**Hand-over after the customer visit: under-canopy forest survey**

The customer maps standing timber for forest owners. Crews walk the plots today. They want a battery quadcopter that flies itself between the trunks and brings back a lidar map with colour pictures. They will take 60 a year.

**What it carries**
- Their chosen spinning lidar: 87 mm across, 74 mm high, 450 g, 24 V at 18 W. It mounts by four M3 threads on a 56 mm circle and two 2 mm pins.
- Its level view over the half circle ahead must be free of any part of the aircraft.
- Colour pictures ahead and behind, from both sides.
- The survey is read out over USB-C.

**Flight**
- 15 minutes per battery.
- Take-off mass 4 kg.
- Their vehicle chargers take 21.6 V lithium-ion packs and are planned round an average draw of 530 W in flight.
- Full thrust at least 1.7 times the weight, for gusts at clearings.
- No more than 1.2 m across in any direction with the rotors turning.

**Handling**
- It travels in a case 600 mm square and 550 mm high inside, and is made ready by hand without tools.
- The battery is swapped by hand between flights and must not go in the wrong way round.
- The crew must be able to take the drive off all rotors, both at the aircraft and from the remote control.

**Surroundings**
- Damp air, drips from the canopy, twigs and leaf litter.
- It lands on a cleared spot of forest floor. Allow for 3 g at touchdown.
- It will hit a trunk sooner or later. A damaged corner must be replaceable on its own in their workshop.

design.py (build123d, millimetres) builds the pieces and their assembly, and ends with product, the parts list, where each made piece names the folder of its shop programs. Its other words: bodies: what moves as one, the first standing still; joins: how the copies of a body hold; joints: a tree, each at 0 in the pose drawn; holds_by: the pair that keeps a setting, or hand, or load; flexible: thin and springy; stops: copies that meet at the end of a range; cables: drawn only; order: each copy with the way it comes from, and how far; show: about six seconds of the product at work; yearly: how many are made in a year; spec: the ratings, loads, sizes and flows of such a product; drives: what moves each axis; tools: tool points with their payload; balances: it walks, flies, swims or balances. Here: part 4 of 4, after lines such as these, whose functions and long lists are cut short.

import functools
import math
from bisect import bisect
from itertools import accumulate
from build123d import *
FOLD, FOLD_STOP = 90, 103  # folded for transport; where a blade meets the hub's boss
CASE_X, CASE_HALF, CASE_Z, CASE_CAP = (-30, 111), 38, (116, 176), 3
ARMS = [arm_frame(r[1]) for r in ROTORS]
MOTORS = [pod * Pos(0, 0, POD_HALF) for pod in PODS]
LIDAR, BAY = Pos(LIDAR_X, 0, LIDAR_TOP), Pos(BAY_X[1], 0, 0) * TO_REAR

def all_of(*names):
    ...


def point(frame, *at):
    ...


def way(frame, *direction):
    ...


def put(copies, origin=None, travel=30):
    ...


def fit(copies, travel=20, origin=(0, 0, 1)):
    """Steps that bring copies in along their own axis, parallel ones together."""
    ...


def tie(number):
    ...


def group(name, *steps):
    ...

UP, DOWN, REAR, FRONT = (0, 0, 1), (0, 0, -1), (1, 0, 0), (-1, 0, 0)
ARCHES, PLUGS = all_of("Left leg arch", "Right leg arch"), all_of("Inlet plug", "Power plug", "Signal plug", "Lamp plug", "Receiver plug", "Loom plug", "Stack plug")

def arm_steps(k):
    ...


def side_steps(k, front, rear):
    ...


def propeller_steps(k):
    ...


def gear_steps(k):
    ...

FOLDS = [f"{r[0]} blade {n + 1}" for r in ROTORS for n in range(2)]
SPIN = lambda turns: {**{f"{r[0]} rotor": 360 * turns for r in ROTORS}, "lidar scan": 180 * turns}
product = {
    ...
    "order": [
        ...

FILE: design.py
        *put("@head", DOWN, 60), *fit("Isolator top screw", 60), *tie(2),
        *(step for k in range(4) for step in arm_steps(k)),
        *side_steps(0, 1, 4), *side_steps(1, 2, 3),
        *group("upper plate", put("Upper plate-1"), fit("Standoff", 20, DOWN)),
        *group("airframe", put("Lower plate-1"), fit("Clamp nut"), put("@right side", UP, 60), put("@left side", UP, 60), put("@upper plate", UP),
               fit("Clamp bolt", 45), fit("Thermal tape", 40), fit("Speed controller", 40)),
        *put("@airframe", UP, 90), *fit("Plate screw", 50),
        *group("board", put("Distribution board-1"), put([*PLUGS, "Stop receiver-1"], UP)), *put("@board", UP, 40), *fit("Board screw"), *put("Control receiver-1", UP, 40),
        *gear_steps(0), *gear_steps(1), *put("@gear 1", (0, -1, 0), 30), *put("@gear 2", (0, 1, 0), 30), *fit("Arch screw"),
        *put(all_of("Cross brace"), DOWN, 40), *fit("Brace screw"),
        *group("lid", put("Avionics lid-1"), fit("Tier insert"), fit(all_of("Loom grommet", "Lead grommet", "Coax grommet")), fit("Helix antenna"),
               fit(["Antenna nut-3"]), fit("Tier spacer"), put("Receiver tray-1", UP), fit("Satellite receiver"), fit("Tier screw", 40)),
        *group("cover", put("Cover-1"), fit("Cover insert"), fit("Damper insert"), fit("Tail grommet"), tie(1), fit("Damper"), put("Avionics box-1", UP),
               fit("Damper screw", 30), fit("Arming button", 15, DOWN), fit("Button nut"), fit("Autopilot", 40), fit("Telemetry radio", 40),
               tie(4), put("@lid", UP, 40), fit("Lid screw"), fit("Mast", 40), fit("Mast screw", 25), fit("Mast nut"), fit("Mast antenna")),
        *put("@cover", UP, 50), *fit("Cover screw"),
        *(step for k in range(4) for step in propeller_steps(k)),
        *group("battery", put("Battery case-1"), put("Battery pack-1", REAR, 160), put("Battery cap-1", REAR)), *put("@battery", REAR, 180),
    ],
    "show": [
        {"move": {fold: FOLD * (1 - 2 * (k % 2)) for k, fold in enumerate(FOLDS)}, "seconds": 0.8},
        {"move": dict.fromkeys(FOLDS, 0), "seconds": 0.8},
        {"light": True, "seconds": 0.4},
        {"move": SPIN(1), "seconds": 1},
        {"move": SPIN(8), "seconds": 3.5, "steady": True},
    ],
    "spec": {
        "grams": 4000, "volts": 21.6, "watts": 530, "run_hours": 0.25,
        # Full thrust on a front and a rear arm, which the other two mirror; the head and the battery in a landing at 3 g
        "loads": [*[{"on": f"Motor seat-{k + 1}", "newtons": 20, "way": way(ARMS[k], *UP), "at": point(MOTORS[k], 0, 0, 0)} for k in (1, 2)],
                  {"on": "Lidar base-1", "newtons": 30, "way": DOWN, "at": point(LIDAR, 0, 0, 0)},
                  {"on": "Battery case-1", "newtons": 28, "way": DOWN, "at": [sum(CASE_X) / 2, 0, CASE_Z[0]]}],
    },
}
